**Kick-off: ball-lifting arm machine for our Great Ball Contraption line**

Our display group needs one more module for its ball line: a machine whose arms pass balls upward from one to the next, with its own speed controller. Visitors should be able to follow each ball as it climbs. We need one module this year, with no repeat planned. It is a mid-priced project: sound parts, but nothing lavish.

**Balls and neighbours**
- Balls are 14 mm across and weigh 1.3 g. The line averages one ball a second and may deliver 30 at once.
- Inlet on the left: rim 96 mm high, opening at least 64 by 64 mm.
- Outlet in line on the right. It must pass over the next module's inlet, which has a 96 mm rim and abuts our base. For solo shows, supply something to catch the balls.
- The module must join our 8 mm studded building system (4.8 mm studs, pins and axles).

**Targets**
- Raise the balls by at least 90 mm.
- At most 880 mm long with the catcher, and 330 mm high. Moving parts stay within a 400 mm deep strip.
- At most 2 kg, since one person carries it.
- Children reach in. A blocked arm may push with no more than 5 N at its end.
- Indoor use, eight hours a day at weekend shows.

**Controller**
- At most 220 by 130 mm, standing loose on the table.
- Supply: our 12 V AC wall transformer with a 5.5 by 2.1 mm barrel plug. Draw at most 5 W.
- Speed set by hand in clear steps, with off easy to find.
- It must also run the 9 V motors of our other modules, in either direction. Their leads end in plugs with a 2 by 2 stud face.
- It must survive a hand leaning on the control with 50 N.
- Leave room on it for our clip-on stud labels.

Processes and suppliers are open.

The designer's answer:

**1. What the brief asks of the mechanism**

A 1.3 g ball raised 110 mm takes only 1.4 mJ (0.0013 × 9.81 × 0.11), so friction and timing set the drive, not payload. The hard cases are:
- a handover every second between moving cups
- a batch of 30 balls that wants to jam
- a child's finger in the arms

**2. Three leaning rotors**

A cup on a leaning rotor rises through half a turn without any lifting gear.

- *One rotor* at 14.5° rises by half its radius. For 90 mm the ball must run at 180 mm, and with about 30 mm of cup beyond it the sweep is 420 mm. The limit is 400. It also hands nothing over.
- *Two rotors* finish on the inlet side.
- *Three*, leaning left, right and left, finish on the right, where the outlet is.

The tiers are 48 mm apart. The outer cup pins stand 144, 120 and 80 mm out. At the first handover the upper pin is 18 mm below the lower rotor's: 144/4 = 36 mm against 48 − 120/4 = 18 mm. The ball therefore drops into the next cup. The arms stand off centre by −24, 8 and 40 mm, so the cups pass side by side. Four arms a rotor make twelve cups.

**3. Holding the lean**

Each leaning turntable hangs on a fixed mast by a pivot and two struts. The triangle of 8, 16 and 16 mm falls on the building grid and gives 14.48°. The strut's lever is only 7.75 mm, so a running fit of 0.2 mm would move a cup by 0.2 / 7.75 × 178 = 4.6 mm. The cups pass about 2 mm apart. The pivots are therefore headed axles of 4.86 mm pressed into 4.8 mm holes, and the struts sit on friction pins. A print's scatter of 0.3 mm would undo that press, so these holes must be printed undersize and reamed to 4.8 mm, which isn't in the model yet.

The mast is two 16-stud holed bricks on end, spliced inside the second turntable. Two stays tie its head to the portal.

**4. Turning all three in step**

A shaft up the stack would need a bend at each tier and a pinion in the arms' path. Instead, a level turntable at the bottom is driven, and pairs of wishbone links carry the turning upward. Each link is 36 mm long, and each pair meets in an 8 mm ball. Between rotors the hinges nearly mirror each other, which should keep the rotors within 0.3°. Play makes each rotor lag by about 1°, so the links set each one 1.3° ahead.

**5. Motor, gearing and the finger limit**

The gearing is 24/8 × 20/12 × 56/14 = 20 to 1. The bought 9 V motor gives 0.036 N m at 275 rpm, so the turntable runs at 13.75 rpm with 0.72 N m before losses. That takes the motor's rated 0.31 A; the board's limit of 0.27 A leaves about 0.72 × 0.27 / 0.31 = 0.63 N m. Running should take about 0.06 N m.

Stalled without that limit, the motor would give about 0.11 N m and push a short arm's end with 0.11 × 20 / 0.135 = 16 N. A slip clutch in the 24-tooth wheel lets go at 0.067 N m. That leaves about 0.067 × 6.67 / 0.135 = 3.3 N. Its noses stand on symmetrical spring loops, so it slips alike both ways.

At that torque the ring's teeth carry 0.45 / 0.028 = 16 N, about 14 MPa in a 3.8 mm wide nylon tooth. Axles run in the holes of bricks, plates, beams and a connector. Half bushes take the thrust of the small bevels.

**6. One ball per arm**

- **Hopper.** The floor falls 3.7° to a 16 mm lane. Balls of 14 mm arch at such a mouth, so a one-sided hump turns there. Its 42° flanks let a hemmed-in ball ride over.
- **Lift.** A branch of the gearing turns a shaft exactly once per arm. Its eccentric, with 8 mm throw, moves a plunger by 16 mm. The plunger's sloping top starts below the low lane (about 68 mm) and ends above the gate's lane (75.4 mm), so only one ball waits at the gate.
- **Gate.** Each passing arm lifts a slanted finger on the gate's lever, which falls back by its weight. The arm itself does the timing.
- **Cups.** Skew walls in the lower two turn the ball toward the next cup. The top cup holds it between a floor edge and a tall back until the cup tilts inward over the chute.

**7. Getting down gently**

From the chute (184 mm) to the outlet lane's end (105.6 mm) the ball falls 78 mm. A straight ramp would deliver it at about 1 m/s into a tray with 64 mm of free length. The path therefore runs along a back lane, down a cross ramp and round a switchback. The open tray drops balls into the next inlet, or into a loose bin.

**8. Controller**

A board rectifies the supply to about 15 V and regulates it to 3–9 V. The dial has six steps each way with off in the middle. It is itself the switch: two bronze wipers run on the board's tracks. Under a 50 N hand its hub bears on the board, and the board on a 10 mm tower. Round the board's 8 mm hole they touch on 28 mm²: 50 / 28 = 1.8 MPa.

With the clutch slipping at 3 V, the regulator loses 12 V × 0.24 A = 2.9 W. On a 13 K/W heat sink that is a 37 K rise, so the case has vents behind it. The board limits the motor's current to 0.27 A, just above the 0.24 A of a slipping clutch. A start would otherwise take up to 0.85 A, or 15 V × 0.85 A = 12.8 W. As a backup, a self-resetting fuse holds 0.5 A.

**9. Making one**

- **Bought:** pins and axles (acetal), bushes (ABS), motor, plugs, electronics and screws. Their fits matter most, and they are standard, but for the pivots' tight axles, whose supply is to be checked.
- **Resin prints:** bricks, plates, tiles, panels, beams, connectors, stirrer and chute, to the system's sizes. One module pays for no mould. Bricks and plates are hollow underneath, which receives studs and saves mass.
- **Sintered PA12:** gears, clutch, turntable rings, links, eccentric, and dial, because these rub or spring; also the controller's case, whose bosses and towers then need no supports.
- **Laser-cut and bent phosphor bronze:** wipers and detent leaf.
- **FR4:** the board.

**10. Leads**

The motor's lead and the controller's flat lead stack on one plug position on the front rail. Inside the controller, wires from jack and outlet end in one keyed plug. They are long enough to open the case by 70 mm.

**11. Order of assembly**

1. Feet, lower rails and cross walls; then the mast.
2. Shafts, fed in a pitch at a time through their gears and bushes.
3. Level turntable, then motor.
4. Pillars, hopper floor, stirrer, plunger and upper rails; lock the rails with pinned uprights.
5. Leaning turntables from the bottom up, each with its struts, arms and links.
6. Hopper walls, gate, switchback, portal and stays.
7. Cups, once the mast is stayed; then ramp, back lane, tray and bin.
8. Controller: dial, detent leaf and board into the top, wires plugged in, base screwed on.

For service, cups unpin singly, and four screws open the controller.

**12. Check against the brief**

| Target | Verdict |
|---|---|
| One ball a second | To be tested; steps 2–6 should give 0.5–1.2 |
| Balls easy to follow | Each rides alone in an open cup, for about 2 s a rotor at one ball a second; to be judged by eye |
| Batch of 30 | Room met: they need about 72 cm³ and the hopper holds over 110. At top speed a couple may wait for the next batch; to be tested |
| Lift 90 mm | Met, about 109 from the gate's lane (75.4) to the chute (184) |
| Inlet | Met: rim 96 mm, 64 mm wide, 96 mm long before the funnel |
| Outlet over a 96 mm rim | Met: the tray clears at 99.2 mm, 3.2 mm above the rim. Its underside stays bare there, since even a single 1×1 brick under its front corner would hang to 89.6 |
| Length, height, sweep | Met: 785 with the bin, 293 and about 356 mm, of 880, 330 and 400 |
| 2 kg | Estimated 1.5 kg; to be weighed |
| 5 N at an arm's end | 3.3 N calculated; clutch torque to be tested |
| Eight-hour days | Wear to be tested |
| Mid-priced | Not costed; prints and bought parts must be quoted before release |
| Building system | Pitch (8 mm) and holes (4.8 mm) met; grip to be tested piece by piece. The buyer's 4.8 mm studs have no oversize in our 4.8 mm sockets and can't be glued, so the sockets that take them must be made tighter |
| Controller size, labels | Met: 192 by about 117 mm over the table, of 220 by 130; 40 studs |
| 12 V AC, 5 W | Not shown, as it hangs on the supply's voltage. At 15 V it draws 15 V × 0.26 A = 3.9 W with the clutch slipping, plus 0.4 W in the rectifier. Starts (up to 0.85 A) and a 0.5 A motor would break the limit of 5 W, so the board gives the motor 0.27 A at most, which is to be tried with a start and a blocked arm: with the lamp, 15 V × 0.29 A = 4.35 W, plus 0.45 W in the rectifier, makes 4.8 W. At 15.7 V it would be 5 W, and a lightly loaded transformer may give more, so the draw is to be measured on the buyer's own. If it passes 5 W, the board's current limit must come down toward 0.24 A |
| Stepped speed, off | Met: six clicks of 15° each way, with off in the middle |
| Other motors, both directions | Met up to 0.27 A, through an outlet with the 2 by 2 stud face. At 3 V and 0.5 A the regulator would lose 6 W and rise 78 K; at 3 V and 0.27 A it loses 3.2 W and rises 42 K. A stalled motor or a short pulls the voltage lower still, for at most 15 V × 0.27 A = 4.05 W and 53 K. With about 5 K/W inside the regulator, its core runs 73 K above the case's air, against a limit of 125 °C; that air's warmth is to be measured. A module that needs more current runs slowly or stalls. That stays open: the buyer should say which ones do, and for these a switching regulator must replace the linear one, though at 9 V the 5 W limit still allows only about 0.4 A |
| 50 N on the control | Met at its middle: 1.8 MPa, where PA12 bears about 45. Pressed at the rim, the dial levers up against the panel with about 35 N; the bending of its 1.6 mm floor and of the 2 mm panel is to be worked out, then tested |

Trade-offs I accept:
- The lifter works forward only. In reverse an arm meets the gate's finger and the clutch slips.
- Step 1 is for setting up without balls, as the handover is unsure at that speed.
- The studs grip by 0.08 mm, while prints may scatter by 0.3 mm. Each element is tried as it goes in: a tight one is eased and a loose one glued, since a reprint would scatter as much.

design.py (build123d, millimetres) builds the pieces and their assembly, and ends with product, the parts list, where each made piece names the folder of its shop programs. Its other words: bodies: what moves as one, the first standing still; joins: how the copies of a body hold; joints: a tree, each at 0 in the pose drawn; stops: copies that meet at the end of a range; loops: pins that close a linkage; couples: gears, screws, belts and cables; followers: pushed along until they touch; cables: drawn only; order: each copy with the way it comes from, and how far; show: about six seconds of the product at work; beside: lies by the product; bends: pressed aside as the other moves; yearly: how many are made in a year; spec: the ratings, loads, sizes and flows of such a product; drives: what moves each axis; tools: tool points with their payload. Part 1 of 3:

FILE: design.py
"""Tilted-rotor ball lifter: a Great Ball Contraption module of studded and pinned elements, with its speed controller."""

import math
from contextlib import contextmanager
from functools import cache
from typing import NamedTuple

from build123d import *


# The building system: its standard stud, pin hole and cross axle. Its pins, axles and bushes are bought.
# Its other elements are moulded by the million, but one module pays for no mould, so they are printed to the same sizes
PITCH = 8
PLATE = 3.2
BRICK = 9.6
GAP = 0.1  # off each side of an element
ROOF = 1.2
SOCKET_D = 4.8
STUD_D = SOCKET_D + 0.08  # the stud grips by its oversize
STUD_H = 1.7
STUD_LEAD = 0.3  # leads a printed stud into its socket
STUD_BORE = (3, 1.4)
TUBE_D = PITCH * math.sqrt(2) - SOCKET_D
RIB = 1
HOLE_D = 4.8
HOLE_Z = 5.8
HOLE_WALL = 0.95
BORE_D = 6.2
BORE_DEEP = 0.8
THICK = PITCH - 2 * GAP
THIN = PITCH / 2 - 2 * GAP
BEAM_W = 7.4
POCKET = (1.9, 1.1, 2.75, 2.8)  # wedges between the holes of a beam: width, tip and back from its middle, depth
PIN_D = HOLE_D + 0.06  # a friction pin rubs in the waist of the hole
PIN_BORE = 3
COLLAR = (5.9, 1.4)
LIP = (4.78, 0.36)  # a crescent on each prong: with the prongs sprung in by 0.36, the two are one circle that passes the hole's waist
LIP_RAMPS = (0.2, 0.1, 0.4)  # back, crest and lead-in; the sloping back lets the pin be drawn again
PIN_SLOT = (1.6, 5.6)
TONGUE = (1.4, 5.4, 0.8)  # carries the lip between two holes of a long pin: width, length, and the slot round it
RUN = 0.2
AXLE_D = SOCKET_D - RUN
STOP_AXLE_D = PIN_D  # for seats that must not rock: its ribs are tight in the hole's waist
AXLE_RIB = 1.8
AXLE_GRIP = 0.05  # on the ribs; more would overstrain a hub
AXLE_GRAMS = 0.14  # a pitch
LEAD_IN = 0.4
BUSH_D = 7.2
PANEL_WALL = 1.6
BACK_H, BACK_TAPER = 20, 1.2  # the black finger at a cup's end
BEND = math.degrees(math.atan2(4, 3))  # of an angled beam, whose holes then fall on the grid again
BENT = {"elbow": (0, 90), "bent beam": (1, 90), "angled beam": (2, 180 - BEND)}  # keyed ends, and the angle between the legs
DOUBLE_BEND = (5, 2 * PITCH, 3)  # holes of its long leg, size of its bevel, holes of its short leg
CONNECTOR = (1.5 * PITCH, 120)  # length of an angle connector's two sleeves, and the angle between them
ROUND_WALL = 4 * PITCH  # outer radius
ROUND_STUDS, ROUND_NOTCHES = ((4, 28), (20, 20), (28, 4)), ((12, 28), (12, 20), (20, 12), (28, 12))
CHUTE = (14, 4, 7.4, 3.4, 6)  # studs long and wide, floor at each end, side walls
CHUTE_FOOT = 5  # studs
SKEWS = {"skew panel": (2, 1.6, 0), "guide panel": (3, 3.6, 2)}  # the walls that turn a ball toward a cup's outlet: studs, skew, and how far each stands in
SKEW_SHORT = 2  # each stops short of the outlet, to let the next cup pass
SEAT_LIP = 0.8  # leaves the ball in a top cup 0.6 mm beyond the floor's edge, so that it stays until the cup is tilted
CUP_LIP = 3.6  # carries the ball across from the lowest cup to the next
LANE_TILE = (3.6, 5, 4.2)  # its lip, and its top at each end
STIRRER = (18, 2 * PITCH, 2 * PLATE)  # reach, width and height
STIRRER_FLANK = (0.7, 42)  # its upright edge, and the slope over which a hemmed-in ball rides

# Gears, module 1: teeth, profile shift, tip radius
PRESSURE = 20
BACKLASH = 0.24
FACE = 3.8
SPURS = {8: (0.35, 5), 12: (0.3, 7.2), 14: (0.59, 8.45), 20: (-0.3, 10.6), 24: (-0.35, 12.55), 56: (0.25, 29.1)}
BEVELS = {(12, 20): (7.4, 12, 6.8), (20, 12): (3.9, 7.1, 10.5), (12, 12): (4.4, 7.5, 6.8)}  # by its teeth and its mate's: toe and back from the apex, outer radius; each back reaches what takes its thrust
CAM_R, CAM_THROW = 11.5, PITCH  # the eccentric under the ball lift

# Slip clutch in the 24-tooth wheel: two noses on symmetrical spring loops click round at 0.067 N m, either way
CLUTCH_FACE = FACE + 0.4
CLUTCH_WEB = 1.6
CLUTCH_DRUM = (10.2, 12)  # radii
CLUTCH_LOOP = (7.6, 1.7, 1.1, 72)  # middle radius, slot, wall, and degrees to each side of the nose
CLUTCH_SPOKE = 3
CLUTCH_NOSE = (9.55, 1)  # place and radius
CLUTCH_NOTCHES = 12

# Turntable
LUG_AT = 2 * PITCH
LUG_LONG = 2 * PITCH + BEAM_W
RING_BORE = 24.2
RING_HALF = 4
RING_WEB = 2
FLANGE_R = 24.4
SKIRT_R = 26
BARB = 0.4
BARBS = 6
BARB_ARC = 16  # degrees
BARB_TONGUE = (38, 0.6)  # each barb stands on the end of a tongue of the skirt: its arc, and the slot that frees it
LUG_RELIEF = (0.6, 2.4)  # off the inner edge of a turning lug, where the mast passes askew: wide and high
RING_PLAY = 0.1  # round the flange, and under it
BARB_TOP = -RING_WEB - RING_PLAY

# Scissor links
LINK = 36
LINK_HUB = 2 * PITCH - 2 * GAP  # it grips its axle, which turns in bearings far apart: with their play each rotor lags by 0.8 to 1.05 degrees
LINK_T = 4
LINK_ASIDE = 1.3  # sets each rotor 1.3 degrees ahead, which that lag all but takes back, so that the cups pass about 2 mm apart
LINK_TAPER = (4, 4.3)  # the ball link's knee, and its half width at the nose: its legs close early, and pass the arm of the rotor below
LINK_BALL = 8
NECK_D = (3.2, 3.9)  # at the ball, and at its root
FORK_GAP = 6.6
CHEEK = (2, 3.5, 4.7)  # thickness, radius, seat

# The stack
MAST_X, MAST_Y = 376, 40
LEAN = math.degrees(math.asin(1 / 4))  # a strut of two pitches on a lug hole one pitch out
TIER = 48
FIRST_TIER = 81
PHASE = -26  # of the top rotor
HINGE_AT, HINGE_DROP = 32, 16
DRIVER_HINGE_AT = 24
ARM_OFFSET = (-24, 8, 40)
CUP_PIN = (144, 120, 80)

# Base and gearing
WIDE = 80
LONG = 688
LOW, MIDDLE, HIGH = 3.2, 35.2, 67.2  # undersides of the three rails
SHAFT_Z = 25
LINE_Y = 56
PINION_X = 344
FUNNEL_X = 104
MOTOR_X = 448
MOTOR = (48, 24)
MOUNT_Z = 34.6
GATE_X, GATE_Z = 172, 106.6
GATE_LIFT = 30
LIFT_X = 160
CAM_AT = 40  # short of upright; times the lift, so that each ball reaches the gate while that is shut
PORTAL_X = 568
BALL_D, BALL_GRAMS = 14, 1.3
CARRIED = [("White", 1, 0), ("White", 1, 3), ("Orange", 3, 2), ("White", 3, 3)]  # rotor and arm

# Controller
PANEL = (192, 96, 10)
PANEL_AT = (479, -225, 42.5)
PANEL_SLOPE = 30
CASE_WALL = 2
DIAL_X, DIAL_D, DIAL_DEEP, DIAL_PROUD = 48, 70, 7, 1
DIAL_STEP, DIAL_STEPS = 15, 6
DIAL_SET = DIAL_STEP * DIAL_STEPS
DIAL_WALL = 1.6
DIAL_UNDER = -DIAL_DEEP - DIAL_WALL
DIAL_FLANGE = (37.5, -CASE_WALL - GAP, 2)  # keeps it under the panel: radius, top, thickness
DIAL_HUB = (10.4, 8, 5)  # its shoulder, the board's hole in which it turns, and its core
DIAL_LUG = (40, 4)  # reach and width of the end stop
DETENT = (36.2, 0.75, 30)  # radius, depth and flank of the grooves under the flange
LEAF_SCREW, LEAF_PEG, LEAF_WIDE = 25, (31.5, 2), (2.4, 7)  # from the nose to the screw and to a peg; widths at nose and root
WIPER_AT = (10.5, 20)  # the middle radius of each
FINGER = (1.6, 3)  # width and pitch of a wiper's three fingers
WIPER_ROOT, WIPER_PEGS = 8.4, (2.2, 6.2)  # back from the first bend
PEG = (1.5, 3, 0.6)  # shank, and its head as staked
NAME_FIELD = (82, -36, 16)  # place and size of the sunk square in the panel's corner
LAMP_AT, LAMP_D = (8, -31), 3
LAMP_LEGS = (2.54, 10)  # pitch, and height over the board
BOARD_SIZE, BOARD_RADIUS = (110, 78, 1.6), 2
BOARD_AT = (19, 0, -15.6)  # its underside, which carries the parts
BOARD_TOP = BOARD_AT[2] + BOARD_SIZE[2]
BOARD_HOLES = [(x, y) for x in (-51, 51) for y in (-35, 35)]
BOARD_BOSSES = [(BOARD_AT[0] + x, BOARD_AT[1] + y) for x, y in BOARD_HOLES]
REGULATOR_AT = (36, 22)
TAB = (3.15, 1.3, 15.8)  # standard TO-220: from the legs to the tab's back, its thickness, and the height of its hole
SINK, SINK_PINS = (35, 13, 25), (25.4, 1.5, 1.8)  # the heat sink; its solder pins' pitch, how far they lie behind its face, and their holes
SOCKET_AT = (-22, 24)
SOCKET, SOCKET_PITCH, PLUG_END = (12.4, 5.75, 7), 2.5, 9.8  # standard XH connector of four ways
CASE_BOSSES = [(x, y) for x in (-78, 78) for y in (-28, 28)]
BOSS_END = -22
BOSS_D, PILOT_D, SCREW_HOLE = 5.8, 2.35, 3.2
TOWER_D, TOWER_BORE = 10, 6.6
RIM_Z = -7
BACK_WALL = PANEL[1] / 2 - CASE_WALL - 0.3
TERMINAL_AT = (-4, -19)  # along the back wall, and below the panel
TERMINAL_NECK = 13
JACK_AT = (-60, -52)
VENTS_AT, VENT, VENTS = (REGULATOR_AT[0], -34), (2, 36), 8  # slots in the back wall, behind the heat sink
SIDE_LEAN = 8
CORE_D = 1.8  # of the flat leads

X, Y, Z = Vector(1, 0, 0), Vector(0, 1, 0), Vector(0, 0, 1)
STANDING = (Align.CENTER, Align.CENTER, Align.MIN)
HANGING = (Align.CENTER, Align.CENTER, Align.MAX)


# Features that the elements share

@cache
def pin_hole():
    """The standard pin hole along z, counterbored from both faces."""
    with BuildPart(mode=Mode.PRIVATE) as tool:
        Cylinder(HOLE_D / 2, THICK)
        with Locations((0, 0, (THICK - BORE_DEEP) / 2), (0, 0, (BORE_DEEP - THICK) / 2)):
            Cylinder(BORE_D / 2, BORE_DEEP)
    return tool.part


@cache
def stud():
    with BuildPart(mode=Mode.PRIVATE) as boss:
        Cylinder(STUD_D / 2, STUD_H, align=STANDING)
        chamfer(boss.edges().group_by(Axis.Z)[-1], STUD_LEAD)
    return boss.part


def cross(across, rib, bounded=True):
    """The section of a cross axle."""
    with BuildSketch(mode=Mode.PRIVATE) as section:
        Rectangle(across + bounded, rib)
        Rectangle(rib, across + bounded)
        if bounded:
            Circle(across / 2, mode=Mode.INTERSECT)
    return section.sketch


def cross_hole(deep, both=True, across=SOCKET_D):
    """A cross hole along z that grips the axle's ribs."""
    with BuildPart(mode=Mode.PRIVATE) as tool:
        extrude(cross(across, AXLE_RIB - AXLE_GRIP, bounded=False), amount=deep, both=both)
    return tool.part


def underside(nx, ny, height):
    """The hollow of a brick: walls, tubes and posts leave a socket for each stud."""
    with BuildPart(mode=Mode.PRIVATE) as hollow:
        with BuildSketch():
            Rectangle((nx - 1) * PITCH + SOCKET_D, (ny - 1) * PITCH + SOCKET_D)
            if nx > 1:
                with GridLocations(PITCH, PITCH, nx - 1, max(ny - 1, 1)):
                    Circle((TUBE_D if ny > 1 else PITCH - SOCKET_D) / 2, mode=Mode.SUBTRACT)
                    if ny > 1:
                        Circle(TUBE_D / 2 - RIB)
        extrude(amount=height)
    return hollow.part


def block(nx, ny, height):
    with BuildPart(mode=Mode.PRIVATE) as body:
        with BuildSketch():
            Rectangle(nx * PITCH - 2 * GAP, ny * PITCH - 2 * GAP)
        extrude(amount=height)
    return body.part


def falling(length, high, low):
    """A plane that is high at -x and low at +x."""
    return Plane((0, 0, (high + low) / 2), z_dir=(high - low, 0, length))


# Studded elements: the origin is the middle of the underside, the length lies along x

@cache
def brick(nx, ny, height=BRICK, studs=True):
    with BuildPart() as piece:
        add(block(nx, ny, height))
        add(underside(nx, ny, height - ROOF), mode=Mode.SUBTRACT)
        if studs:
            with Locations((0, 0, height)):
                with GridLocations(PITCH, PITCH, nx, ny):
                    add(stud())
    return piece.part


def plate(nx, ny):
    return brick(nx, ny, PLATE)


def tile(nx, ny):
    return brick(nx, ny, PLATE, studs=False)


@cache
def jumper(nx, ny):
    """A plate with one stud in its middle, which sets what it carries half a pitch aside."""
    with BuildPart() as piece:
        add(tile(nx, ny))
        with Locations((0, 0, PLATE)):
            add(stud())
    return piece.part


@cache
def inverted_tile(nx, ny):
    """A plate with a smooth underside"""
    with BuildPart() as piece:
        add(block(nx, ny, PLATE))
        with Locations((0, 0, PLATE)):
            with GridLocations(PITCH, PITCH, nx, ny):
                add(stud())
    return piece.part


@cache
def holed_brick(n, holes=None, keyed=False):
    """Its holes lie between the studs, or under them if there are as many; keyed gives a cross hole."""
    holes = holes or n - 1
    side = Plane((0, 0, HOLE_Z), x_dir=X, z_dir=Y)
    post, tall = (PITCH - SOCKET_D) / 2, BRICK if holes == n else HOLE_Z - HOLE_D / 2
    with BuildPart() as piece:
        add(block(n, 1, BRICK))
        with BuildPart(mode=Mode.SUBTRACT):
            with BuildSketch():
                Rectangle((n - 1) * PITCH + SOCKET_D, SOCKET_D)
            extrude(amount=BRICK - ROOF)
            with BuildSketch(side):
                with GridLocations(PITCH, 0, holes, 1):
                    Circle(HOLE_D / 2 + HOLE_WALL)
                    Rectangle(HOLE_D + 2 * HOLE_WALL, BRICK - ROOF - HOLE_Z + GAP, align=(Align.CENTER, Align.MAX))
            extrude(amount=THICK / 2, both=True, mode=Mode.SUBTRACT)
            with GridLocations(PITCH, 0, n - 1, 1):
                Cylinder(post, tall, align=STANDING, mode=Mode.SUBTRACT)
        with Locations(side):
            with GridLocations(PITCH, 0, holes, 1):
                add(cross_hole(THICK / 2) if keyed else pin_hole(), mode=Mode.SUBTRACT)
        with Locations((0, 0, BRICK)):
            with GridLocations(PITCH, 0, n, 1):
                add(stud())
        with BuildSketch(Plane.XY.offset(BRICK + STUD_H)):
            with GridLocations(PITCH, 0, n, 1):
                Circle(STUD_BORE[0] / 2)
        extrude(amount=-STUD_BORE[1], mode=Mode.SUBTRACT)
    return piece.part


@cache
def holed_plate(nx):
    """A plate whose tubes go through, as bearings for upright axles."""
    with BuildPart() as piece:
        add(plate(nx, 2))
        with GridLocations(PITCH, 0, nx - 1, 1):
            Cylinder(HOLE_D / 2, PLATE, align=STANDING, mode=Mode.SUBTRACT)
    return piece.part


@cache
def panel(n):
    """A tile with a thin wall along its -y edge."""
    with BuildPart() as piece:
        add(tile(n, 1))
        with BuildSketch(Plane.XY.offset(PLATE)):
            with Locations((0, (PANEL_WALL - THICK) / 2)):
                Rectangle(n * PITCH - 2 * GAP, PANEL_WALL)
        extrude(amount=BRICK - PLATE)
    return piece.part


@cache
def sloping_tile(nx, ny, high=2 * PLATE, low=PLATE):
    """Its smooth top falls toward +x."""
    with BuildPart() as piece:
        add(block(nx, ny, high + ROOF))
        split(bisect_by=falling(nx * PITCH, high, low), keep=Keep.BOTTOM)
        with BuildPart(mode=Mode.SUBTRACT):
            add(underside(nx, ny, high))
            split(bisect_by=falling(nx * PITCH, high - ROOF, low - ROOF), keep=Keep.BOTTOM)
    return piece.part


def lipped_tile(nx, ny, lip, high=PLATE, low=PLATE):
    """Its top runs on beyond its +x end as a thin lip, under which other elements pass."""
    root, tip = nx * PITCH / 2 - 0.5, nx * PITCH / 2 - GAP + lip
    at_root, at_tip = ((high + low) / 2 - x * (high - low) / (nx * PITCH) for x in (root, tip))
    with BuildPart() as piece:
        add(sloping_tile(nx, ny, high, low))
        with BuildSketch(Plane.XZ):
            Polygon((root, at_root), (root, at_root - ROOF), (tip, at_tip - ROOF), (tip, at_tip), align=None)
        extrude(amount=ny * PITCH / 2 - GAP, both=True)
    return piece.part


@cache
def make_lane_tile_2x2():
    return lipped_tile(2, 2, *LANE_TILE)


@cache
def make_rail_tile():
    return lipped_tile(1, 2, CUP_LIP)


@cache
def make_seat_tile():
    return lipped_tile(2, 1, SEAT_LIP)


def askew(n, skew, inset):
    """A tile with a wall across its -x end, and one that runs askew from there to the other end."""
    end, side = n * PITCH / 2 - GAP, THICK / 2
    face = side - inset - PANEL_WALL
    with BuildPart() as piece:
        add(tile(n, 1))
        with BuildSketch(Plane.XY.offset(PLATE)):
            with Locations((-end, 0)):
                Rectangle(PANEL_WALL, THICK, align=(Align.MIN, Align.CENTER))
            Polygon((-end, face - skew), (end - SKEW_SHORT, face), (end - SKEW_SHORT, face + PANEL_WALL), (-end, face - skew + PANEL_WALL), align=None)
        extrude(amount=BRICK - PLATE)
    return piece.part


@cache
def make_skew_panel():
    return askew(*SKEWS["skew panel"])


@cache
def make_guide_panel():
    return askew(*SKEWS["guide panel"])


@cache
def make_chute():
    """A trough that stands on its low end, and reaches out under the top rotor."""
    nx, ny, high, low, wall = CHUTE
    floor, inner, reach = falling(nx * PITCH, high, low), ny * PITCH - 2 * GAP - 2 * PANEL_WALL, (nx - CHUTE_FOOT) * PITCH
    with BuildPart() as piece:
        add(block(nx, ny, high + wall + ROOF))
        split(bisect_by=floor.offset(wall), keep=Keep.BOTTOM)
        with BuildSketch(Plane(floor.origin, x_dir=Y, z_dir=Y.cross(floor.z_dir))) as trough:
            Polygon((3 - inner / 2, 0), (inner / 2 - 3, 0), (inner / 2, wall + 1), (-inner / 2, wall + 1), align=None)
            fillet(trough.vertices().group_by(Axis.Y)[0], 4)
        extrude(amount=nx * PITCH, both=True, mode=Mode.SUBTRACT)
        with BuildPart(mode=Mode.SUBTRACT):
            with Locations((reach / 2, 0)):
                add(underside(CHUTE_FOOT, ny, high))
            with BuildSketch():
                with Locations((-CHUTE_FOOT * PITCH / 2, 0)):
                    Rectangle(reach + 2 * GAP, (ny + 1) * PITCH)
            extrude(amount=high)
            split(bisect_by=floor.offset(-ROOF), keep=Keep.BOTTOM)
    return piece.part


@cache
def make_curved_brick():
    """Two studs long, rounded off toward -x."""
    with BuildPart() as piece:
        add(block(2, 1, BRICK))
        with BuildSketch(Plane.XZ) as outside:
            Rectangle(2 * PITCH, BRICK, align=(Align.CENTER, Align.MIN))
            fillet(outside.vertices().group_by(Axis.Y)[-1].sort_by(Axis.X)[0], PITCH)
        extrude(amount=PITCH, both=True, mode=Mode.INTERSECT)
        with BuildPart(mode=Mode.SUBTRACT):
            add(underside(2, 1, BRICK))
            with BuildSketch(Plane.XZ) as inside:
                Rectangle(2 * (PITCH - ROOF), BRICK - ROOF, align=(Align.CENTER, Align.MIN))
                fillet(inside.vertices().group_by(Axis.Y)[-1].sort_by(Axis.X)[0], PITCH - 0.6)
            extrude(amount=PITCH, both=True, mode=Mode.INTERSECT)
    return piece.part


def round_notches():
    with BuildPart(mode=Mode.PRIVATE) as tool:
        with Locations(*[Location((x, y), math.degrees(math.atan2(y, x))) for x, y in ROUND_NOTCHES]):
            Box(STUD_D + 4 * GAP, STUD_D + 4 * GAP, STUD_H + GAP, align=STANDING)
    return tool.part


@cache
def make_round_wall():
    """A quarter ring about the origin, with three studs. Notches in its lower edges clear the studs that it crosses."""
    outer, height = ROUND_WALL, BRICK
    with BuildPart() as piece:
        Cylinder(outer - GAP, height, align=STANDING)
        Cylinder(outer - PITCH + GAP, height, align=STANDING, mode=Mode.SUBTRACT)
        with BuildSketch():
            with Locations((GAP, GAP)):
                Rectangle(2 * outer, 2 * outer, align=Align.MIN)
        extrude(amount=height, mode=Mode.INTERSECT)
        with Locations(*ROUND_STUDS):
            Cylinder(SOCKET_D / 2, height - ROOF, align=STANDING, mode=Mode.SUBTRACT)
        with BuildPart(mode=Mode.SUBTRACT):
            Cylinder(outer - PANEL_WALL, height - ROOF, align=STANDING)
            Cylinder(outer - PITCH + PANEL_WALL, height - ROOF, align=STANDING, mode=Mode.SUBTRACT)
            with BuildSketch():
                with Locations((PITCH, PITCH)):
                    Rectangle(2 * outer, 2 * outer, align=Align.MIN)
            extrude(amount=height, mode=Mode.INTERSECT)
        add(round_notches(), mode=Mode.SUBTRACT)
        with Locations(*[(x, y, height) for x, y in ROUND_STUDS]):
            add(stud())
    return piece.part


@cache
def make_finger_bracket():
    """A plate of four studs with a tall back beyond its +x edge, which keeps the ball in a cup."""
    with BuildPart() as piece:
        add(plate(2, 2))
        with BuildSketch():
            with Locations((PITCH - GAP, 0)):
                Rectangle(2.2, 2 * PITCH - 2 * GAP, align=(Align.MIN, Align.CENTER))
        extrude(amount=PLATE)
        with BuildSketch(Plane.XY.offset(PLATE)):
            with Locations((PITCH + GAP, 0)):
                Rectangle(2, 2 * PITCH - 2 * GAP, align=(Align.MIN, Align.CENTER))
        extrude(amount=BACK_H - PLATE, taper=BACK_TAPER)
        fillet(piece.edges().group_by(Axis.Z)[-1].filter_by(Axis.X), 1.5)
    return piece.part


# Pinned elements: the origin is the first hole, whose axis is z

@cache
def web_pockets():
    """Two wedges in each face, which core out the web between two holes."""
    wide, tip, back, deep = POCKET
    with BuildPart(mode=Mode.PRIVATE) as tool:
        with BuildSketch(Plane.XY.offset(THICK / 2)):
            with PolarLocations(0, 2):
                Polygon((0, tip), (wide / 2, back), (-wide / 2, back), align=None)
        extrude(amount=-deep)
        mirror(about=Plane.XY)
    return tool.part


def beam_holes(n, bent, keyed, angle):
    """Each hole's place, and whether it is a cross hole: keyed counts the ends that have one, the short leg's first."""
    return [(Rot(0, 0, turn) * Pos(i * PITCH, 0), i == count - 1 and keyed > rank) for count, turn, rank in ((n, 0, 1), (bent, angle, 0)) for i in range(1 - rank, count)]


@cache
def beam(n, bent=1, keyed=0, angle=90):
    """n holes along x, and from the first of them a short leg of bent holes at this angle."""
    holes = beam_holes(n, bent, keyed, angle)
    with BuildPart() as piece:
        for count, turn in [(n, 0), (bent, angle)][: 1 + (bent > 1)]:
            with BuildSketch(Plane.XY.rotated((0, 0, turn))):
                with Locations(((count - 1) * PITCH / 2, 0)):
                    SlotCenterToCenter((count - 1) * PITCH, BEAM_W)
            extrude(amount=THICK / 2, both=True)
        for place, crossed in holes:
            with Locations(place):
                add(cross_hole(THICK / 2) if crossed else pin_hole(), mode=Mode.SUBTRACT)
        with Locations(*[place * Pos(-PITCH / 2, 0) for place, _ in holes[1:]]):
            add(web_pockets(), mode=Mode.SUBTRACT)
    return piece.part


def double_bend_legs():
    long, bevel, short = DOUBLE_BEND
    return [Location((-i * PITCH, 0), 180) for i in range(long)], [Location((bevel, bevel + i * PITCH), 90) for i in range(short)]


@cache
def make_double_bent_beam():
    """A long leg toward -x and a short one toward +y, and between them a slotted bevel of 45 degrees."""
    long, short = double_bend_legs()
    corners = [place.position for place in (long[-1], long[0], short[0], short[-1])]
    with BuildPart() as piece:
        with BuildSketch():
            for start, end in zip(corners, corners[1:]):
                SlotCenterPoint((start + end) / 2, end, BEAM_W)
            with Locations(short[0].position / 2):
                SlotCenterToCenter(short[0].position.length - 2 * PITCH, HOLE_D, rotation=45, mode=Mode.SUBTRACT)
        extrude(amount=THICK / 2, both=True)
        with Locations(*long, *short):
            add(pin_hole(), mode=Mode.SUBTRACT)
        with Locations(*[place * Pos(-PITCH / 2, 0) for place in long[1:] + short[1:]]):
            add(web_pockets(), mode=Mode.SUBTRACT)
    return piece.part


@cache
def thin_beam(n):
    """Half as thick as a beam, with cross holes."""
    with BuildPart() as piece:
        with BuildSketch():
            with Locations(((n - 1) * PITCH / 2, 0)):
                SlotCenterToCenter((n - 1) * PITCH, BEAM_W)
        extrude(amount=THIN / 2, both=True)
        with Locations(*[(i * PITCH, 0) for i in range(n)]):
            add(cross_hole(THIN / 2), mode=Mode.SUBTRACT)
    return piece.part


@cache
def make_cross_block():
    """One hole along z between two along y."""
    with BuildPart() as piece:
        with BuildSketch():
            RectangleRounded(2 * PITCH + BEAM_W, THICK, 0.6)
        extrude(amount=THICK / 2, both=True)
        add(pin_hole(), mode=Mode.SUBTRACT)
        with Locations(*[Plane((x, 0, 0), x_dir=X, z_dir=Y) for x in (-PITCH, PITCH)]):
            add(pin_hole(), mode=Mode.SUBTRACT)
    return piece.part


@cache
def make_mast_head():
    """Two holes along y, and two along z side by side for the stays."""
    eyes = [(-1.5 * PITCH, y) for y in (-PITCH / 2, PITCH / 2)]
    with BuildPart() as piece:
        with BuildSketch():
            with Locations((-1.5 * PITCH, 0)):
                SlotCenterToCenter(PITCH, BEAM_W, rotation=90)
        extrude(amount=THICK / 2, both=True)
        with BuildSketch():
            with Locations((-1.25 * PITCH, 0)):
                Rectangle(2.25 * PITCH + BEAM_W / 2, THICK, align=(Align.MIN, Align.CENTER))
        extrude(amount=THICK / 2, both=True)
        with Locations(*eyes, *[Plane((x, 0, 0), x_dir=X, z_dir=Y) for x in (0, PITCH)]):
            add(pin_hole(), mode=Mode.SUBTRACT)
        for face in (Plane.XY.offset(THICK / 2), Plane.XY.offset(POCKET[3] - THICK / 2)):
            with BuildSketch(face):
                with Locations((-0.75 * PITCH, 0)):
                    Rectangle(2.6, 5)
            extrude(amount=-POCKET[3], mode=Mode.SUBTRACT)
    return piece.part


@cache
def make_corner_block():
    """Joins two beams at a right angle: a leg along x with cross holes along z, and a leg along z with pin holes along x."""
    foot = Plane.XY.offset(-THICK / 2)
    with BuildPart() as piece:
        with BuildSketch(foot):
            with Locations((PITCH + 0.5, 0)):
                SlotCenterToCenter(2 * PITCH - 1, BEAM_W)
        extrude(amount=THICK)
        with BuildSketch(foot):
            Rectangle(THICK, THICK)
        extrude(amount=2 * PITCH + THICK)
        with BuildSketch(foot):
            Rectangle(SOCKET_D, SOCKET_D)
        extrude(amount=THICK - 0.6, mode=Mode.SUBTRACT)
        with Locations(*[Plane((x, 0, THICK / 2), x_dir=X, z_dir=-Z) for x in (PITCH, 2 * PITCH)]):
            add(cross_hole(THICK, both=False), mode=Mode.SUBTRACT)
        with Locations(*[Plane((0, 0, z), x_dir=Y, z_dir=X) for z in (PITCH, 2 * PITCH)]):
            add(pin_hole(), mode=Mode.SUBTRACT)
    return piece.part


@cache
def make_offset_connector():
    """A cross hole along z, and beside it two pin holes along y."""
    with BuildPart() as piece:
        with BuildSketch(Plane.XZ):
            Rectangle(2 * PITCH, BEAM_W, align=(Align.MIN, Align.CENTER))
            with Locations((2 * PITCH, 0)):
                Circle(BEAM_W / 2)
        extrude(amount=THICK / 2, both=True)
        Cylinder(THICK / 2, BEAM_W)
        add(cross_hole(THICK / 2), mode=Mode.SUBTRACT)
        with Locations(*[Plane((x, 0, 0), x_dir=X, z_dir=Y) for x in (PITCH, 2 * PITCH)]):
            add(pin_hole(), mode=Mode.SUBTRACT)
    return piece.part


@cache
def make_angle_connector():
    """Two sleeves for cross axles, one of them along x, on a hub with a pin hole along z."""
    sleeve, angle = CONNECTOR
    sleeves = [Plane.YZ.rotated((0, 0, turn)) for turn in (0, angle)]
    with BuildPart() as piece:
        Cylinder(THICK / 2, THICK)
        with Locations(*sleeves):
            Cylinder(BUSH_D / 2, sleeve - GAP, align=STANDING)
        add(pin_hole(), mode=Mode.SUBTRACT)
        with Locations(*[plane.offset(sleeve - PITCH) for plane in sleeves]):
            add(cross_hole(PITCH, both=False), mode=Mode.SUBTRACT)
    return piece.part


@cache
def make_eccentric():
    """A disc whose middle lies along x from its cross hole"""
    with BuildPart() as piece:
        with BuildSketch():
            with Locations((CAM_THROW, 0)):
                Circle(CAM_R)
        extrude(amount=THICK / 2, both=True)
        chamfer(piece.edges().filter_by(GeomType.CIRCLE), LEAD_IN)
        add(cross_hole(THICK / 2), mode=Mode.SUBTRACT)
    return piece.part


@cache
def make_stirrer():
    """A one-sided hump that sweeps the floor. No face of it is steep enough to nip a ball against a wall"""
    (reach, wide, height), (edge, slope) = STIRRER, STIRRER_FLANK
    with BuildPart() as piece:
        with BuildSketch() as foot:
            SlotCenterPoint(((reach - wide / 2) / 2, 0), (0, 0), wide)
        extrude(amount=edge)
        extrude(Plane.XY.offset(edge) * foot.sketch, amount=height - edge, taper=90 - slope)
        Cylinder(BUSH_D / 2, height, align=STANDING)
        add(cross_hole(height, both=False), mode=Mode.SUBTRACT)
    return piece.part


@cache
def bush(length):
    with BuildPart() as piece:
        Cylinder(BUSH_D / 2, length - 2 * GAP)
        chamfer(piece.edges().filter_by(GeomType.CIRCLE), 2 * GAP)
        add(cross_hole(length / 2), mode=Mode.SUBTRACT)
    return piece.part


@cache
def pin_lip():
    """Its tip is at z = 0."""
    (across, proud), (back, crest, lead) = LIP, LIP_RAMPS
    flush, root = across / 2 - proud, -back - crest - lead
    with BuildPart(mode=Mode.PRIVATE) as lip:
        with BuildSketch(Plane.XZ):
            Polygon((0, root), (flush, root), (across / 2, root + back), (across / 2, -lead), (flush, 0), (0, 0), align=None)
        revolve(axis=Axis.Z)
    return lip.part


def pin_end(length):
    """From the collar along z: a hollow shank with a lip for each counterbore. The last lips sit on the prongs of its slit tip, the others on tongues that spring into its bore."""
    *middles, tip = [n * PITCH - BORE_DEEP - GAP / 2 + sum(LIP_RAMPS) for n in range(1, length // PITCH + 1)]
    (wide, long, slot), proud, web = TONGUE, LIP[1], COLLAR[1] / 2
    with BuildPart(mode=Mode.PRIVATE) as end:
        Cylinder(PIN_D / 2, tip - LIP_RAMPS[2], align=STANDING)
        Cylinder(COLLAR[0] / 2, web, align=STANDING)
        with Locations((-proud, 0, tip), (proud, 0, tip)):
            add(pin_lip())
        for z in middles:
            with BuildPart():
                with Locations((0, proud, z)):
                    add(pin_lip())
                Box(wide + slot, PITCH, length, align=STANDING, mode=Mode.INTERSECT)
            with BuildSketch(Plane.XZ.offset(-slot)):
                with Locations((0, z - long)):
                    Rectangle(wide + 2 * slot, long + slot, align=(Align.CENTER, Align.MIN))
                    Rectangle(wide, long - GAP, align=(Align.CENTER, Align.MIN), mode=Mode.SUBTRACT)
            extrude(amount=-PITCH, mode=Mode.SUBTRACT)
        with Locations((0, 0, web)):
            Cylinder(PIN_BORE / 2, tip - web, align=STANDING, mode=Mode.SUBTRACT)
        with BuildSketch(Plane.XZ):
            with Locations((0, tip)):
                SlotOverall(2 * PIN_SLOT[1], PIN_SLOT[0], rotation=90)
        extrude(amount=PITCH, both=True, mode=Mode.SUBTRACT)
    return end.part


def axle_end(length, d=AXLE_D):
    with BuildPart(mode=Mode.PRIVATE) as end:
        extrude(cross(d, AXLE_RIB), amount=length - GAP)
        with BuildSketch(Plane.XZ):
            Polygon((d / 2 - LEAD_IN, length - GAP), (d, length - GAP - LEAD_IN - d / 2), (d, length - GAP), align=None)
        revolve(axis=Axis.Z, mode=Mode.SUBTRACT)
    return end.part


@cache
def pin(n, keyed=False):
    """One pitch of pin toward -z from the collar; toward +z, n - 1 pitches of pin or, if keyed, of cross axle."""
    with BuildPart() as piece:
        add(pin_end(PITCH), rotation=(180, 0, 0))
        if keyed:
            Cylinder(COLLAR[0] / 2, GAP / 2, align=STANDING)
        add((axle_end if keyed else pin_end)((n - 1) * PITCH))
    return piece.part


@cache
def make_stop_pin():
    """Three pitches of pin with the collar for a head, so that it goes in from outside."""
    with BuildPart() as piece:
        add(pin_end(3 * PITCH))
        Cylinder(COLLAR[0] / 2, COLLAR[1] / 2, align=HANGING)
    return piece.part


@cache
def axle(n):
    with BuildPart() as piece:
        add(axle_end(n * PITCH / 2))
        mirror(about=Plane.XY)
    return piece.part


@cache
def stop_axle(n):
    """A tight axle, with a head beyond its -z end that stops it."""
    with BuildPart() as piece:
        with Locations((0, 0, -n * PITCH / 2)):
            add(axle_end(n * PITCH, STOP_AXLE_D))
            Cylinder(COLLAR[0] / 2, BORE_DEEP, align=HANGING)
    return piece.part


# Gears: a tooth points along +x

def flank(teeth, shift, tip, root):
    """Radii along an involute flank, each with the tooth's half angle there."""
    pressure = math.radians(PRESSURE)
    base = teeth / 2 * math.cos(pressure)
    start = max(base, root)
    half = (math.pi / 2 + 2 * shift * math.tan(pressure) - BACKLASH / 2) / teeth + math.tan(pressure) - pressure
    radii = [start + (tip - start) * (i / 4) ** 1.5 for i in range(5)]
    return [(r, half - math.tan(math.acos(base / r)) + math.acos(base / r)) for r in radii]


def toothed(teeth, points, root):
    """A wheel's outline from one flank, given as radius and half angle."""
    def spot(r, angle, k):
        return r * math.cos(angle + k * math.tau / teeth), r * math.sin(angle + k * math.tau / teeth)

    (foot, foot_angle), (tip, tip_angle) = points[0], points[-1]
    with BuildSketch(mode=Mode.PRIVATE) as outline:
        with BuildLine():
            for k in range(teeth):
                for side in (-1, 1):
                    Spline(*[spot(r, side * angle, k) for r, angle in points])
                    if foot > root + 0.01:
                        Line(spot(root, side * foot_angle, k), spot(foot, side * foot_angle, k))
                Line(spot(tip, -tip_angle, k), spot(tip, tip_angle, k))
                Line(spot(root, foot_angle, k), spot(root, -foot_angle, k + 1))
        make_face()
    return outline.sketch


def spur_outline(teeth):
    shift, tip = SPURS[teeth]
    root = teeth / 2 + shift - 1.25
    return toothed(teeth, flank(teeth, shift, tip, root), root)


@cache
def spur_gear(teeth):
    """The teeth stand on z = 0, and the hub goes on from them."""
    with BuildPart() as piece:
        extrude(spur_outline(teeth), amount=FACE)
        if teeth >= 20:
            with BuildSketch(Plane.XY.offset(FACE)):
                Circle(teeth / 2 - 3)
                Circle(BUSH_D / 2 - 0.2, mode=Mode.SUBTRACT)
            extrude(amount=-FACE / 2, mode=Mode.SUBTRACT)
        with BuildSketch(Plane.XY.offset(FACE)):
            Circle(BUSH_D / 2 - 0.2 if teeth > 8 else 3.05)
        extrude(amount=THICK - FACE)
        with Locations((0, 0, FACE)):
            add(cross_hole(THICK, across=SOCKET_D if teeth > 8 else AXLE_D), mode=Mode.SUBTRACT)
    return piece.part


@cache
def make_clutch_wheel():
    """24 teeth that run loose on the hub, and a notched drum for its noses."""
    (inner, outer), (nose_at, nose), top = CLUTCH_DRUM, CLUTCH_NOSE, THICK - RUN
    with BuildPart() as piece:
        extrude(spur_outline(24), amount=CLUTCH_FACE)
        with BuildSketch(Plane.XY.offset(CLUTCH_FACE)):
            Circle(outer)
            Circle(inner, mode=Mode.SUBTRACT)
            with PolarLocations(nose_at, CLUTCH_NOTCHES):
                Circle(nose + 0.05, mode=Mode.SUBTRACT)
        extrude(amount=top - CLUTCH_FACE)
        with Locations((0, 0, CLUTCH_WEB)):
            Cylinder(inner - ROOF, top, align=STANDING, mode=Mode.SUBTRACT)
        Cylinder(BUSH_D / 2, CLUTCH_WEB, align=STANDING, mode=Mode.SUBTRACT)
    return piece.part


@cache
def make_clutch_hub():
    """Each nose stands on the middle of a closed loop, so that the drive's push neither lifts it nor digs it in."""
    (middle, slot, wall, sweep), (nose_at, nose) = CLUTCH_LOOP, CLUTCH_NOSE
    boss, level = (BUSH_D - RUN) / 2, CLUTCH_FACE + GAP
    with BuildPart() as piece:
        with BuildSketch(Plane.XY.offset(level)):
            Circle(boss)
        extrude(amount=-level)
        with BuildSketch(Plane.XY.offset(level)):
            Circle(boss)
            Rectangle(2 * middle, CLUTCH_SPOKE)
            with PolarLocations(nose_at, 2):
                Circle(nose)
                Rectangle(nose, 2 * nose, align=(Align.MAX, Align.CENTER))
            for turn in (0, 180):
                arc = CenterArc((0, 0), middle, turn - sweep, 2 * sweep, mode=Mode.PRIVATE)
                SlotArc(arc, slot + 2 * wall)
                SlotArc(arc, slot, mode=Mode.SUBTRACT)
        extrude(amount=THICK - level)
        with Locations((0, 0, level)):
            add(cross_hole(THICK), mode=Mode.SUBTRACT)
    return piece.part


@cache
def bevel_gear(teeth, mate, shafts=90):
    """The origin is the apex of its cone; it lies toward -z from there. shafts: the angle between the two."""
    toe, back, outer = BEVELS[teeth, mate]
    cone = math.atan2(math.sin(math.radians(shafts)), mate / teeth + math.cos(math.radians(shafts)))
    reach = teeth / 2 / math.sin(cone)
    spur = teeth / math.cos(cone)  # the spur wheel on its back cone

    def seen_from_apex(r):
        return math.tan(cone + math.atan((r - spur / 2) / reach))

    points = flank(spur, 0, spur / 2 + 0.8, spur / 2 - 1.15)
    heel = toothed(teeth, [(back * seen_from_apex(r), angle * spur / teeth) for r, angle in points], back * seen_from_apex(spur / 2 - 1.15))
    with BuildPart() as piece:
        loft([Plane.XY.offset(-back) * heel, Plane.XY.offset(-toe) * scale(heel, toe / back, about=(0, 0, 0), mode=Mode.PRIVATE)], ruled=True)
        Cylinder(outer, back, align=HANGING, mode=Mode.INTERSECT)
        with Locations((0, 0, -back)):
            add(cross_hole(back, both=False), mode=Mode.SUBTRACT)
    return piece.part


# Turntable: the origin lies between its two rings

@cache
def lugs():
    """Two lugs that stand on a ring, each with three pin holes along x."""
    top = PITCH + BEAM_W / 2
    with BuildPart(mode=Mode.PRIVATE) as pair:
        with BuildSketch(Plane.XY.offset(RING_WEB)):
            with Locations((LUG_AT, 0)):
                Rectangle(THICK, LUG_LONG)
        extrude(amount=top - RING_WEB)
        with Locations(*[Plane((LUG_AT, y, PITCH), x_dir=Y, z_dir=X) for y in (-PITCH, 0, PITCH)]):
            add(pin_hole(), mode=Mode.SUBTRACT)
        mirror(about=Plane.YZ)
    return pair.part


@cache
def make_toothed_ring():
    """The turning half: 56 teeth, and a skirt whose barbs spring out on tongues and snap under the plain ring's flange."""
    bore, inner, top = FLANGE_R + RING_PLAY, LUG_AT - THICK / 2, PITCH + BEAM_W / 2
    (tongue, slot), (wide, high) = BARB_TONGUE, LUG_RELIEF
    with BuildPart() as piece:
        extrude(Plane.XY.offset(GAP) * spur_outline(56), amount=FACE)
        with BuildSketch(Plane.XY.offset(RING_WEB)):
            Circle(bore)
        extrude(amount=RING_WEB, mode=Mode.SUBTRACT)
        with BuildSketch(Plane.XY.offset(GAP)):
            Circle(SKIRT_R)
            Circle(bore, mode=Mode.SUBTRACT)
        extrude(amount=-FACE)
        Cylinder(RING_BORE / 2, 2 * RING_HALF, mode=Mode.SUBTRACT)
        with BuildPart(mode=Mode.PRIVATE) as barb:
            with BuildSketch(Plane.XZ.rotated((0, 0, -BARB_ARC / 2))):
                Polygon((FLANGE_R - BARB, BARB_TOP), (FLANGE_R - BARB, BARB_TOP - 0.4), (bore, GAP - FACE), (bore + 0.5, GAP - FACE), (bore + 0.5, BARB_TOP), align=None)
            revolve(axis=Axis.Z, revolution_arc=BARB_ARC)
        with BuildPart(mode=Mode.PRIVATE) as slit:
            for start, arc, deep in ((BARB_ARC / 2 - tongue, tongue, slot), (BARB_ARC / 2, math.degrees(slot / bore), FACE)):
                with BuildSketch(Plane.XZ.rotated((0, 0, start))):
                    with Locations((FLANGE_R, GAP)):
                        Rectangle(SKIRT_R + GAP - FLANGE_R, deep, align=(Align.MIN, Align.MAX))
                revolve(axis=Axis.Z, revolution_arc=arc)
        with PolarLocations(0, BARBS):
            add(slit.part, mode=Mode.SUBTRACT)
            add(barb.part)
        add(lugs())
        with BuildSketch(Plane.XZ):
            Polygon((-inner, top - high), (inner, top - high), (inner + wide, top), (-inner - wide, top), align=None)
        extrude(amount=LUG_LONG / 2, both=True, mode=Mode.SUBTRACT)
    return piece.part


@cache
def make_plain_ring():
    """The fixed half; it goes in upside down."""
    with BuildPart() as piece:
        with BuildSketch(Plane.XY.offset(GAP)):
            Circle(FLANGE_R)
            Circle(RING_BORE / 2, mode=Mode.SUBTRACT)
        extrude(amount=RING_WEB - GAP)
        add(lugs())
    return piece.part


# Scissor links: the hinge lies along y through the origin, the ball at LINK along x

def wishbone(aside=0, knee=11, tip=FORK_GAP / 2 + CHEEK[0]):
    """The hub, which may lie to one side, and the two legs that meet short of the ball."""
    half, nose, leg = LINK_HUB / 2, 27, 3
    left, right = aside - half + 1.4, aside + half - 1.4
    with BuildPart(mode=Mode.PRIVATE) as body:
        with BuildSketch():
            Polygon((0, left), (knee, left), (nose, -tip), (nose, tip), (knee, right), (0, right), align=None)
            Polygon((0, left + leg), (knee - 1, left + leg), (nose - leg, -1.8), (nose - leg, 1.8), (knee - 1, right - leg), (0, right - leg), align=None, mode=Mode.SUBTRACT)
        extrude(amount=LINK_T / 2, both=True)
        with BuildSketch(Plane.XZ.offset(-aside)):
            Circle(BEAM_W / 2)
        extrude(amount=half, both=True)
        with Locations(Plane((0, aside, 0), x_dir=X, z_dir=Y)):
            add(cross_hole(half), mode=Mode.SUBTRACT)
    return body.part


@cache
def make_ball_link():
    with BuildPart() as piece:
        add(wishbone(LINK_ASIDE, *LINK_TAPER))
        with BuildSketch(Plane.XY):
            with BuildLine():
                Polyline((LINK, 0), (26, 0), (26, NECK_D[1] / 2), (LINK - LINK_BALL / 2 + 0.5, NECK_D[0] / 2), (LINK, NECK_D[0] / 2), close=True)
            make_face()
        revolve(axis=Axis.X)
        with Locations((LINK, 0)):
            Sphere(LINK_BALL / 2)
        with Locations((LINK, 0)):
            Cylinder(1.2, LINK_BALL + 1, rotation=(0, 0, 90), mode=Mode.SUBTRACT)
    return piece.part


@cache
def make_fork_link():
    """Two springy cheeks hold the other link's ball in their seats."""
    thick, radius, seat = CHEEK
    with BuildPart() as piece:
        add(wishbone())
        with BuildSketch(Plane.XZ.offset(FORK_GAP / 2)):
            with Locations((LINK, 0)):
                Circle(radius)
            with Locations((LINK, 0)):
                Rectangle(10, LINK_T, align=(Align.MAX, Align.CENTER))
                Circle(seat / 2, mode=Mode.SUBTRACT)
        cheek = extrude(amount=thick)
        mirror(cheek, about=Plane.XZ)
    return piece.part


# Controller: the origin is the middle of the panel's face

class Strip(NamedTuple):
    """A leaf spring that lies on z = 0, rises from x = 0, and bends down again over a crest. Both bends have an inner radius of twice its thickness."""
    thick: float
    rise: float  # degrees
    fall: float
    height: float
    tail: float
    free: float  # degrees by which it is bent further than it sits

    @property
    def radius(self):
        return 2.5 * self.thick

    @property
    def run(self):
        rise = math.radians(self.rise)
        return (self.height - self.thick - 2 * self.radius * (1 - math.cos(rise))) / math.sin(rise)

    @property
    def reach(self):
        rise = math.radians(self.rise)
        return 2 * self.radius * math.sin(rise) + self.run * math.cos(rise)

    def path(self):
        first, second = (self.radius * math.tan(math.radians(angle) / 2) for angle in (self.rise, self.rise + self.fall))
        start = Vector(-1, 0, self.thick / 2)
        knee = start + X * (1 + first)
        crest = knee + X.rotate(Axis.Y, -self.rise) * (first + self.run + second)
        with BuildLine(mode=Mode.PRIVATE) as middle:
            FilletPolyline(start, knee, crest, crest + X.rotate(Axis.Y, self.fall) * (second + self.tail), radius=self.radius)
        return middle.wire()


WIPER = Strip(0.3, 20, 45, DIAL_UNDER - BOARD_TOP, 1.5, 5)  # each finger presses with 0.45 N
GROOVE_TOP = DIAL_FLANGE[1] - DIAL_FLANGE[2] + DETENT[1]
LEAF_THICK, LEAF_SEAT = 0.5, -8.6
NOSE_TOP = GROOVE_TOP - 3 * LEAF_THICK * (1 / math.cos(math.radians(DETENT[2])) - 1)
LEAF = Strip(LEAF_THICK, 45, 45, NOSE_TOP - LEAF_SEAT + LEAF_THICK, 1.5, 10)  # presses with 1.5 N, and 2.2 N between two steps
LEAF_X = DIAL_X - DETENT[0]


def wiper_places():
    """Under the dial; their fingers touch the board in a row, opposite the pointer."""
    return [Plane((WIPER.reach, -radius, DIAL_UNDER), x_dir=-X, z_dir=-Z).location for radius in WIPER_AT]


@cache
def make_wiper():
    """Three fingers that join three printed tracks."""
    wide, pitch = FINGER
    with BuildPart() as piece:
        with BuildSketch() as root:
            Rectangle(WIPER_ROOT, 2 * pitch + wide, align=(Align.MAX, Align.CENTER))
            fillet(root.vertices().group_by(Axis.X)[0], 0.5)
            with Locations(*[(-back, 0) for back in WIPER_PEGS]):
                Circle((PEG[0] + GAP) / 2, mode=Mode.SUBTRACT)
        extrude(amount=WIPER.thick)
        for y in (-pitch, 0, pitch):
            with BuildSketch(Plane.YZ.offset(-1)):
                with Locations((y, WIPER.thick / 2)):
                    Rectangle(wide, WIPER.thick)
            sweep(path=WIPER.path())
    return piece.part


def leaf_root():
    """The corners of the detent leaf's flat part, on its +y side."""
    screw, (narrow, wide) = LEAF.reach - LEAF_SCREW, LEAF_WIDE
    return [(-1, narrow / 2), (screw, wide / 2), (LEAF.reach - LEAF_PEG[0] - LEAF_PEG[1] - 1, wide / 2)]


@cache
def make_detent_leaf():
    """Its nose clicks into the dial's grooves."""
    with BuildPart() as piece:
        with BuildSketch() as root:
            Polygon(*leaf_root(), *[(x, -y) for x, y in reversed(leaf_root())], align=None)
            fillet(root.vertices().group_by(Axis.X)[0], 0.5)
            for back, d in ((LEAF_SCREW, SCREW_HOLE), (LEAF_PEG[0], LEAF_PEG[1] + RUN)):
                with Locations((LEAF.reach - back, 0)):
                    Circle(d / 2, mode=Mode.SUBTRACT)
        extrude(amount=LEAF.thick)
        with BuildSketch(Plane.YZ.offset(-1)):
            with Locations((0, LEAF.thick / 2)):
                Rectangle(LEAF_WIDE[0], LEAF.thick)
        sweep(path=LEAF.path())
    return piece.part


def table_plane():
    """The table as the sloping panel sees it."""
    up = Z.rotate(Axis.X, -PANEL_SLOPE)
    return Plane(-PANEL_AT[2] * up, x_dir=X, z_dir=up)


@cache
def make_controller_top():
    length, width, depth = PANEL
    with BuildPart() as piece:
        with BuildSketch(Plane.XY.offset(-depth)):
            RectangleRounded(length, width, 1.5)
        extrude(amount=depth, taper=1)
        chamfer(piece.edges().group_by(Axis.Z)[-1], 0.5)
        with BuildSketch(Plane.XY.offset(-depth)):
            Rectangle(length - 2 * CASE_WALL, width - 2 * CASE_WALL)
        extrude(amount=depth - CASE_WALL, taper=1, mode=Mode.SUBTRACT)
        with BuildSketch():  # a tile pattern round two stud fields
            with Locations((-5.5 * PITCH, 0)):
                with GridLocations(PITCH, 0, 12, 1):
                    Rectangle(0.6, width - 4)
            with Locations((-5.75 * PITCH, 0)):
                with GridLocations(0, PITCH, 1, 11):
                    Rectangle(11.5 * PITCH, 0.6)
            with Locations((-6 * PITCH, 2 * PITCH), (-6 * PITCH, -2 * PITCH)):
                Rectangle(10 * PITCH - 0.6, 2 * PITCH - 0.6, mode=Mode.SUBTRACT)
            with Locations((DIAL_X, 0)):  # the dial's ticks
                with PolarLocations(DIAL_D / 2 + 3, 2 * DIAL_STEPS + 1, 90 - DIAL_SET, 2 * DIAL_SET, endpoint=True):
                    Rectangle(3, 0.7)
            with Locations(NAME_FIELD[:2]):
                Rectangle(NAME_FIELD[2], NAME_FIELD[2])
        extrude(amount=-0.3, mode=Mode.SUBTRACT)
        with Locations((-6 * PITCH, 2 * PITCH), (-6 * PITCH, -2 * PITCH)):
            with GridLocations(PITCH, PITCH, 10, 2):
                add(stud())
        with BuildSketch():
            with Locations((DIAL_X, 0)):
                Circle(DIAL_D / 2 + 0.3)
            with Locations(LAMP_AT):
                Circle(LAMP_D / 2 + RUN)
        extrude(amount=-CASE_WALL, mode=Mode.SUBTRACT)
        for spots, end in ((CASE_BOSSES, BOSS_END), (BOARD_BOSSES, BOARD_TOP), ([(LEAF_X, LEAF_SCREW)], LEAF_SEAT)):
            tall = -end - CASE_WALL
            with Locations(*[(x, y, end) for x, y in spots]):
                Cylinder(BOSS_D / 2, tall, align=STANDING)
                Cylinder(PILOT_D / 2, tall, align=STANDING, mode=Mode.SUBTRACT)
        (peg_at, peg), tall = LEAF_PEG, -LEAF_SEAT - CASE_WALL
        with Locations((LEAF_X, peg_at, LEAF_SEAT)):  # clocks the detent leaf
            Cylinder(peg / 2 + 0.5, tall, align=STANDING)
            Cone(peg / 2 - 0.2, peg / 2, 1, align=HANGING)
        with BuildSketch(Plane.XY.offset(-CASE_WALL)):  # the dial's two end stops
            with Locations((DIAL_X + DIAL_LUG[1] / 2, 0)):
                with GridLocations(0, 2 * DIAL_LUG[0], 1, 2):
                    Rectangle(2.5, 4, align=(Align.MIN, Align.CENTER))
        extrude(amount=-DIAL_FLANGE[2] - 0.4)
    return piece.part

def tub(inset):
    """The base's outside, or with a wall's inset its inside."""
    length, width = (size - 2 * (CASE_WALL + inset) - 0.6 for size in PANEL[:2])
    deep, knee = 90, -PANEL[2] - 1
    with BuildPart(mode=Mode.PRIVATE) as body:
        with BuildSketch(Plane.XY.offset(RIM_Z)):
            Rectangle(length, width)
        extrude(amount=-deep, taper=1)
        with BuildSketch(Plane.XZ):
            foot = length / 2 - deep * math.tan(math.radians(SIDE_LEAN))
            Polygon((-length / 2, 0), (-length / 2, knee), (-foot, knee - deep), (foot, knee - deep), (length / 2, knee), (length / 2, 0), align=None)
        extrude(amount=width, both=True, mode=Mode.INTERSECT)
        split(bisect_by=table_plane().offset(inset))
    return body.part


def back_seats():
    """The holes for the output terminal and the supply jack, and the vents, through the back wall."""
    with BuildPart(mode=Mode.PRIVATE) as tool:
        with BuildSketch(Plane((0, BACK_WALL, 0), x_dir=-X, z_dir=Y)):
            with Locations((-TERMINAL_AT[0], TERMINAL_AT[1])):
                Rectangle(TERMINAL_NECK + RUN, TERMINAL_NECK + RUN)
            with Locations((-VENTS_AT[0], VENTS_AT[1])):
                with GridLocations(3 * VENT[0], 0, VENTS, 1):
                    Rectangle(*VENT)
            with Locations((-JACK_AT[0], JACK_AT[1])):
                Circle(4.1)
        extrude(amount=2 * CASE_WALL, both=True)
    return tool.part


@cache
def make_controller_base():
    """A wedge-shaped tub whose rim goes up inside the top."""
    deep = 70
    with BuildPart() as piece:
        add(tub(0))
        with BuildPart(mode=Mode.SUBTRACT):
            add(tub(CASE_WALL))
            with Locations(*[(x, y, BOSS_END) for x, y in CASE_BOSSES]):
                Cylinder(TOWER_D / 2, deep, align=HANGING, mode=Mode.SUBTRACT)
            with Locations((DIAL_X, 0, BOARD_AT[2])):  # takes a hand's weight from the dial's hub, through the board
                Cylinder(TOWER_D / 2, deep, align=HANGING, mode=Mode.SUBTRACT)
        with Locations(*[(x, y, BOSS_END) for x, y in CASE_BOSSES]):
            Cylinder(SCREW_HOLE / 2, CASE_WALL, align=HANGING, mode=Mode.SUBTRACT)
        with Locations(*[(x, y, BOSS_END - CASE_WALL) for x, y in CASE_BOSSES], (DIAL_X, 0, BOARD_AT[2] - CASE_WALL)):
            Cylinder(TOWER_BORE / 2, deep, align=HANGING, mode=Mode.SUBTRACT)
        add(back_seats(), mode=Mode.SUBTRACT)
    return piece.part


@cache
def make_dial(staked=True):
    """A dish with a wedge of a grip, which points along +y. Its pegs are made plain, and staked over the wipers."""
    rim, wall, top = DIAL_D / 2, DIAL_WALL, DIAL_PROUD
    (flange, upper, thick), (shoulder, bearing, core), (shank, head, crown) = DIAL_FLANGE, DIAL_HUB, PEG
    with BuildPart() as piece:
        with BuildSketch(Plane.XZ) as section:
            Polygon((0, -DIAL_DEEP), (0, DIAL_UNDER), (rim - 1.4, DIAL_UNDER), (rim - 0.4, upper - thick), (flange, upper - thick), (flange, upper), (rim, upper),
                    (rim - GAP, top), (rim - wall - 0.4, top), (rim - wall - 1.8, -DIAL_DEEP), align=None)
            fillet(section.vertices().group_by(Axis.Y)[1].sort_by(Axis.X)[-1], 1.5)
        revolve(axis=Axis.Z)
        with BuildSketch(Plane.XY.offset(upper)):
            with Locations((-DIAL_LUG[0], 0)):
                Rectangle(DIAL_LUG[0] - rim, DIAL_LUG[1], align=(Align.MIN, Align.CENTER))
        extrude(amount=-thick)
        with BuildPart(mode=Mode.PRIVATE) as groove:
            with BuildSketch(Plane.YZ.offset(rim - 0.3)):
                spread = thick / math.tan(math.radians(DETENT[2]))
                Polygon((0, GROOVE_TOP), (-spread, GROOVE_TOP - thick), (spread, GROOVE_TOP - thick), align=None)
            extrude(amount=DIAL_LUG[0] - rim + 1)
        with PolarLocations(0, 2 * DIAL_STEPS + 1, 180 - DIAL_SET, 2 * DIAL_SET, endpoint=True):
            add(groove.part, mode=Mode.SUBTRACT)
        with BuildPart():
            with BuildSketch(Plane.XY.offset(-DIAL_DEEP)):
                Polygon((-8, -rim), (8, -rim), (1.6, rim), (-1.6, rim), align=None)
            extrude(amount=DIAL_DEEP + top, taper=3)
            with Locations((0, 0, -DIAL_DEEP)):
                Cone(rim - 2, rim - 1, DIAL_DEEP + top, align=STANDING, mode=Mode.INTERSECT)
        with BuildSketch(Plane.XY.offset(DIAL_UNDER)):
            Polygon((-5.9, 5 - rim), (5.9, 5 - rim), (3.7, -6), (-3.7, -6), align=None)
            Polygon((-2.6, 6), (2.6, 6), (1.2, 21), (-1.2, 21), align=None)
        extrude(amount=DIAL_DEEP + top, taper=3, mode=Mode.SUBTRACT)
        with BuildSketch(Plane.XZ):  # the hub turns in the board, and bears on it
            spigot, seat, end = (bearing - RUN) / 2, BOARD_TOP + GAP, BOARD_AT[2] + RUN
            Polygon((0, DIAL_UNDER), (0, end), (spigot - LEAD_IN, end), (spigot, end + LEAD_IN), (spigot, seat), (shoulder / 2, seat), (shoulder / 2 + GAP, DIAL_UNDER), align=None)
        revolve(axis=Axis.Z)
        with BuildSketch(Plane.XY.offset(end)):
            Circle(core / 2)
        extrude(amount=top - wall - end, mode=Mode.SUBTRACT)
        with Locations(*[place * Pos(-back, 0) for place in wiper_places() for back in WIPER_PEGS]):
            Cylinder(shank / 2, WIPER.thick + crown * (1 if staked else (head / shank) ** 2), align=STANDING)
            if staked:
                with Locations((0, 0, WIPER.thick)):
                    Cylinder(head / 2, crown, align=STANDING)
        with BuildSketch(Plane.XY.offset(top)):  # pointer
            Polygon((-0.5, -12), (0.5, -12), (0.3, rim - 3), (-0.3, rim - 3), align=None)
        extrude(amount=-0.3, mode=Mode.SUBTRACT)
    return piece.part


@cache
def make_regulator_board():
    with BuildPart() as piece:
        with BuildSketch():
            RectangleRounded(*BOARD_SIZE[:2], BOARD_RADIUS)
            with Locations(*BOARD_HOLES):
                Circle(SCREW_HOLE / 2, mode=Mode.SUBTRACT)
            with Locations((DIAL_X - BOARD_AT[0], -BOARD_AT[1])):
                Circle(DIAL_HUB[1] / 2, mode=Mode.SUBTRACT)
            with Locations((REGULATOR_AT[0] - BOARD_AT[0], REGULATOR_AT[1] - BOARD_AT[1] + TAB[0] + SINK_PINS[1])):
                with GridLocations(SINK_PINS[0], 0, 2, 1):
                    Circle(SINK_PINS[2] / 2, mode=Mode.SUBTRACT)
        extrude(amount=BOARD_SIZE[2])
    return piece.part


# Bought units

@cache
def make_motor_case():
    """Medium geared motor: its face is at z = 0 with two pin holes, and the body lies toward -z."""
    length, size = MOTOR
    with BuildPart() as piece:
        Cylinder(size / 2 - GAP, length, align=HANGING)
        with Locations((0, 0, -2 * PITCH)):
            Box(size - 2, size - 2 * GAP, length - 2 * PITCH, align=HANGING)
        with Locations(*[(x, 0, -THICK / 2) for x in (-PITCH, PITCH)]):
            add(pin_hole(), mode=Mode.SUBTRACT)
        Cylinder(BUSH_D / 2 + RUN, PITCH + 2, align=HANGING, mode=Mode.SUBTRACT)
    return piece.part


@cache
def make_motor_output():
    with BuildPart() as piece:
        Cylinder(BUSH_D / 2, PITCH + 2 - RUN, align=HANGING)
        with Locations((0, 0, -PITCH)):
            add(cross_hole(PITCH, both=False), mode=Mode.SUBTRACT)
    return piece.part


@cache
def make_plug():
    """The plug of a flat lead: a 2 by 2 stud face above and below."""
    with BuildPart() as piece:
        add(brick(2, 2, 2 * PLATE))
    return piece.part
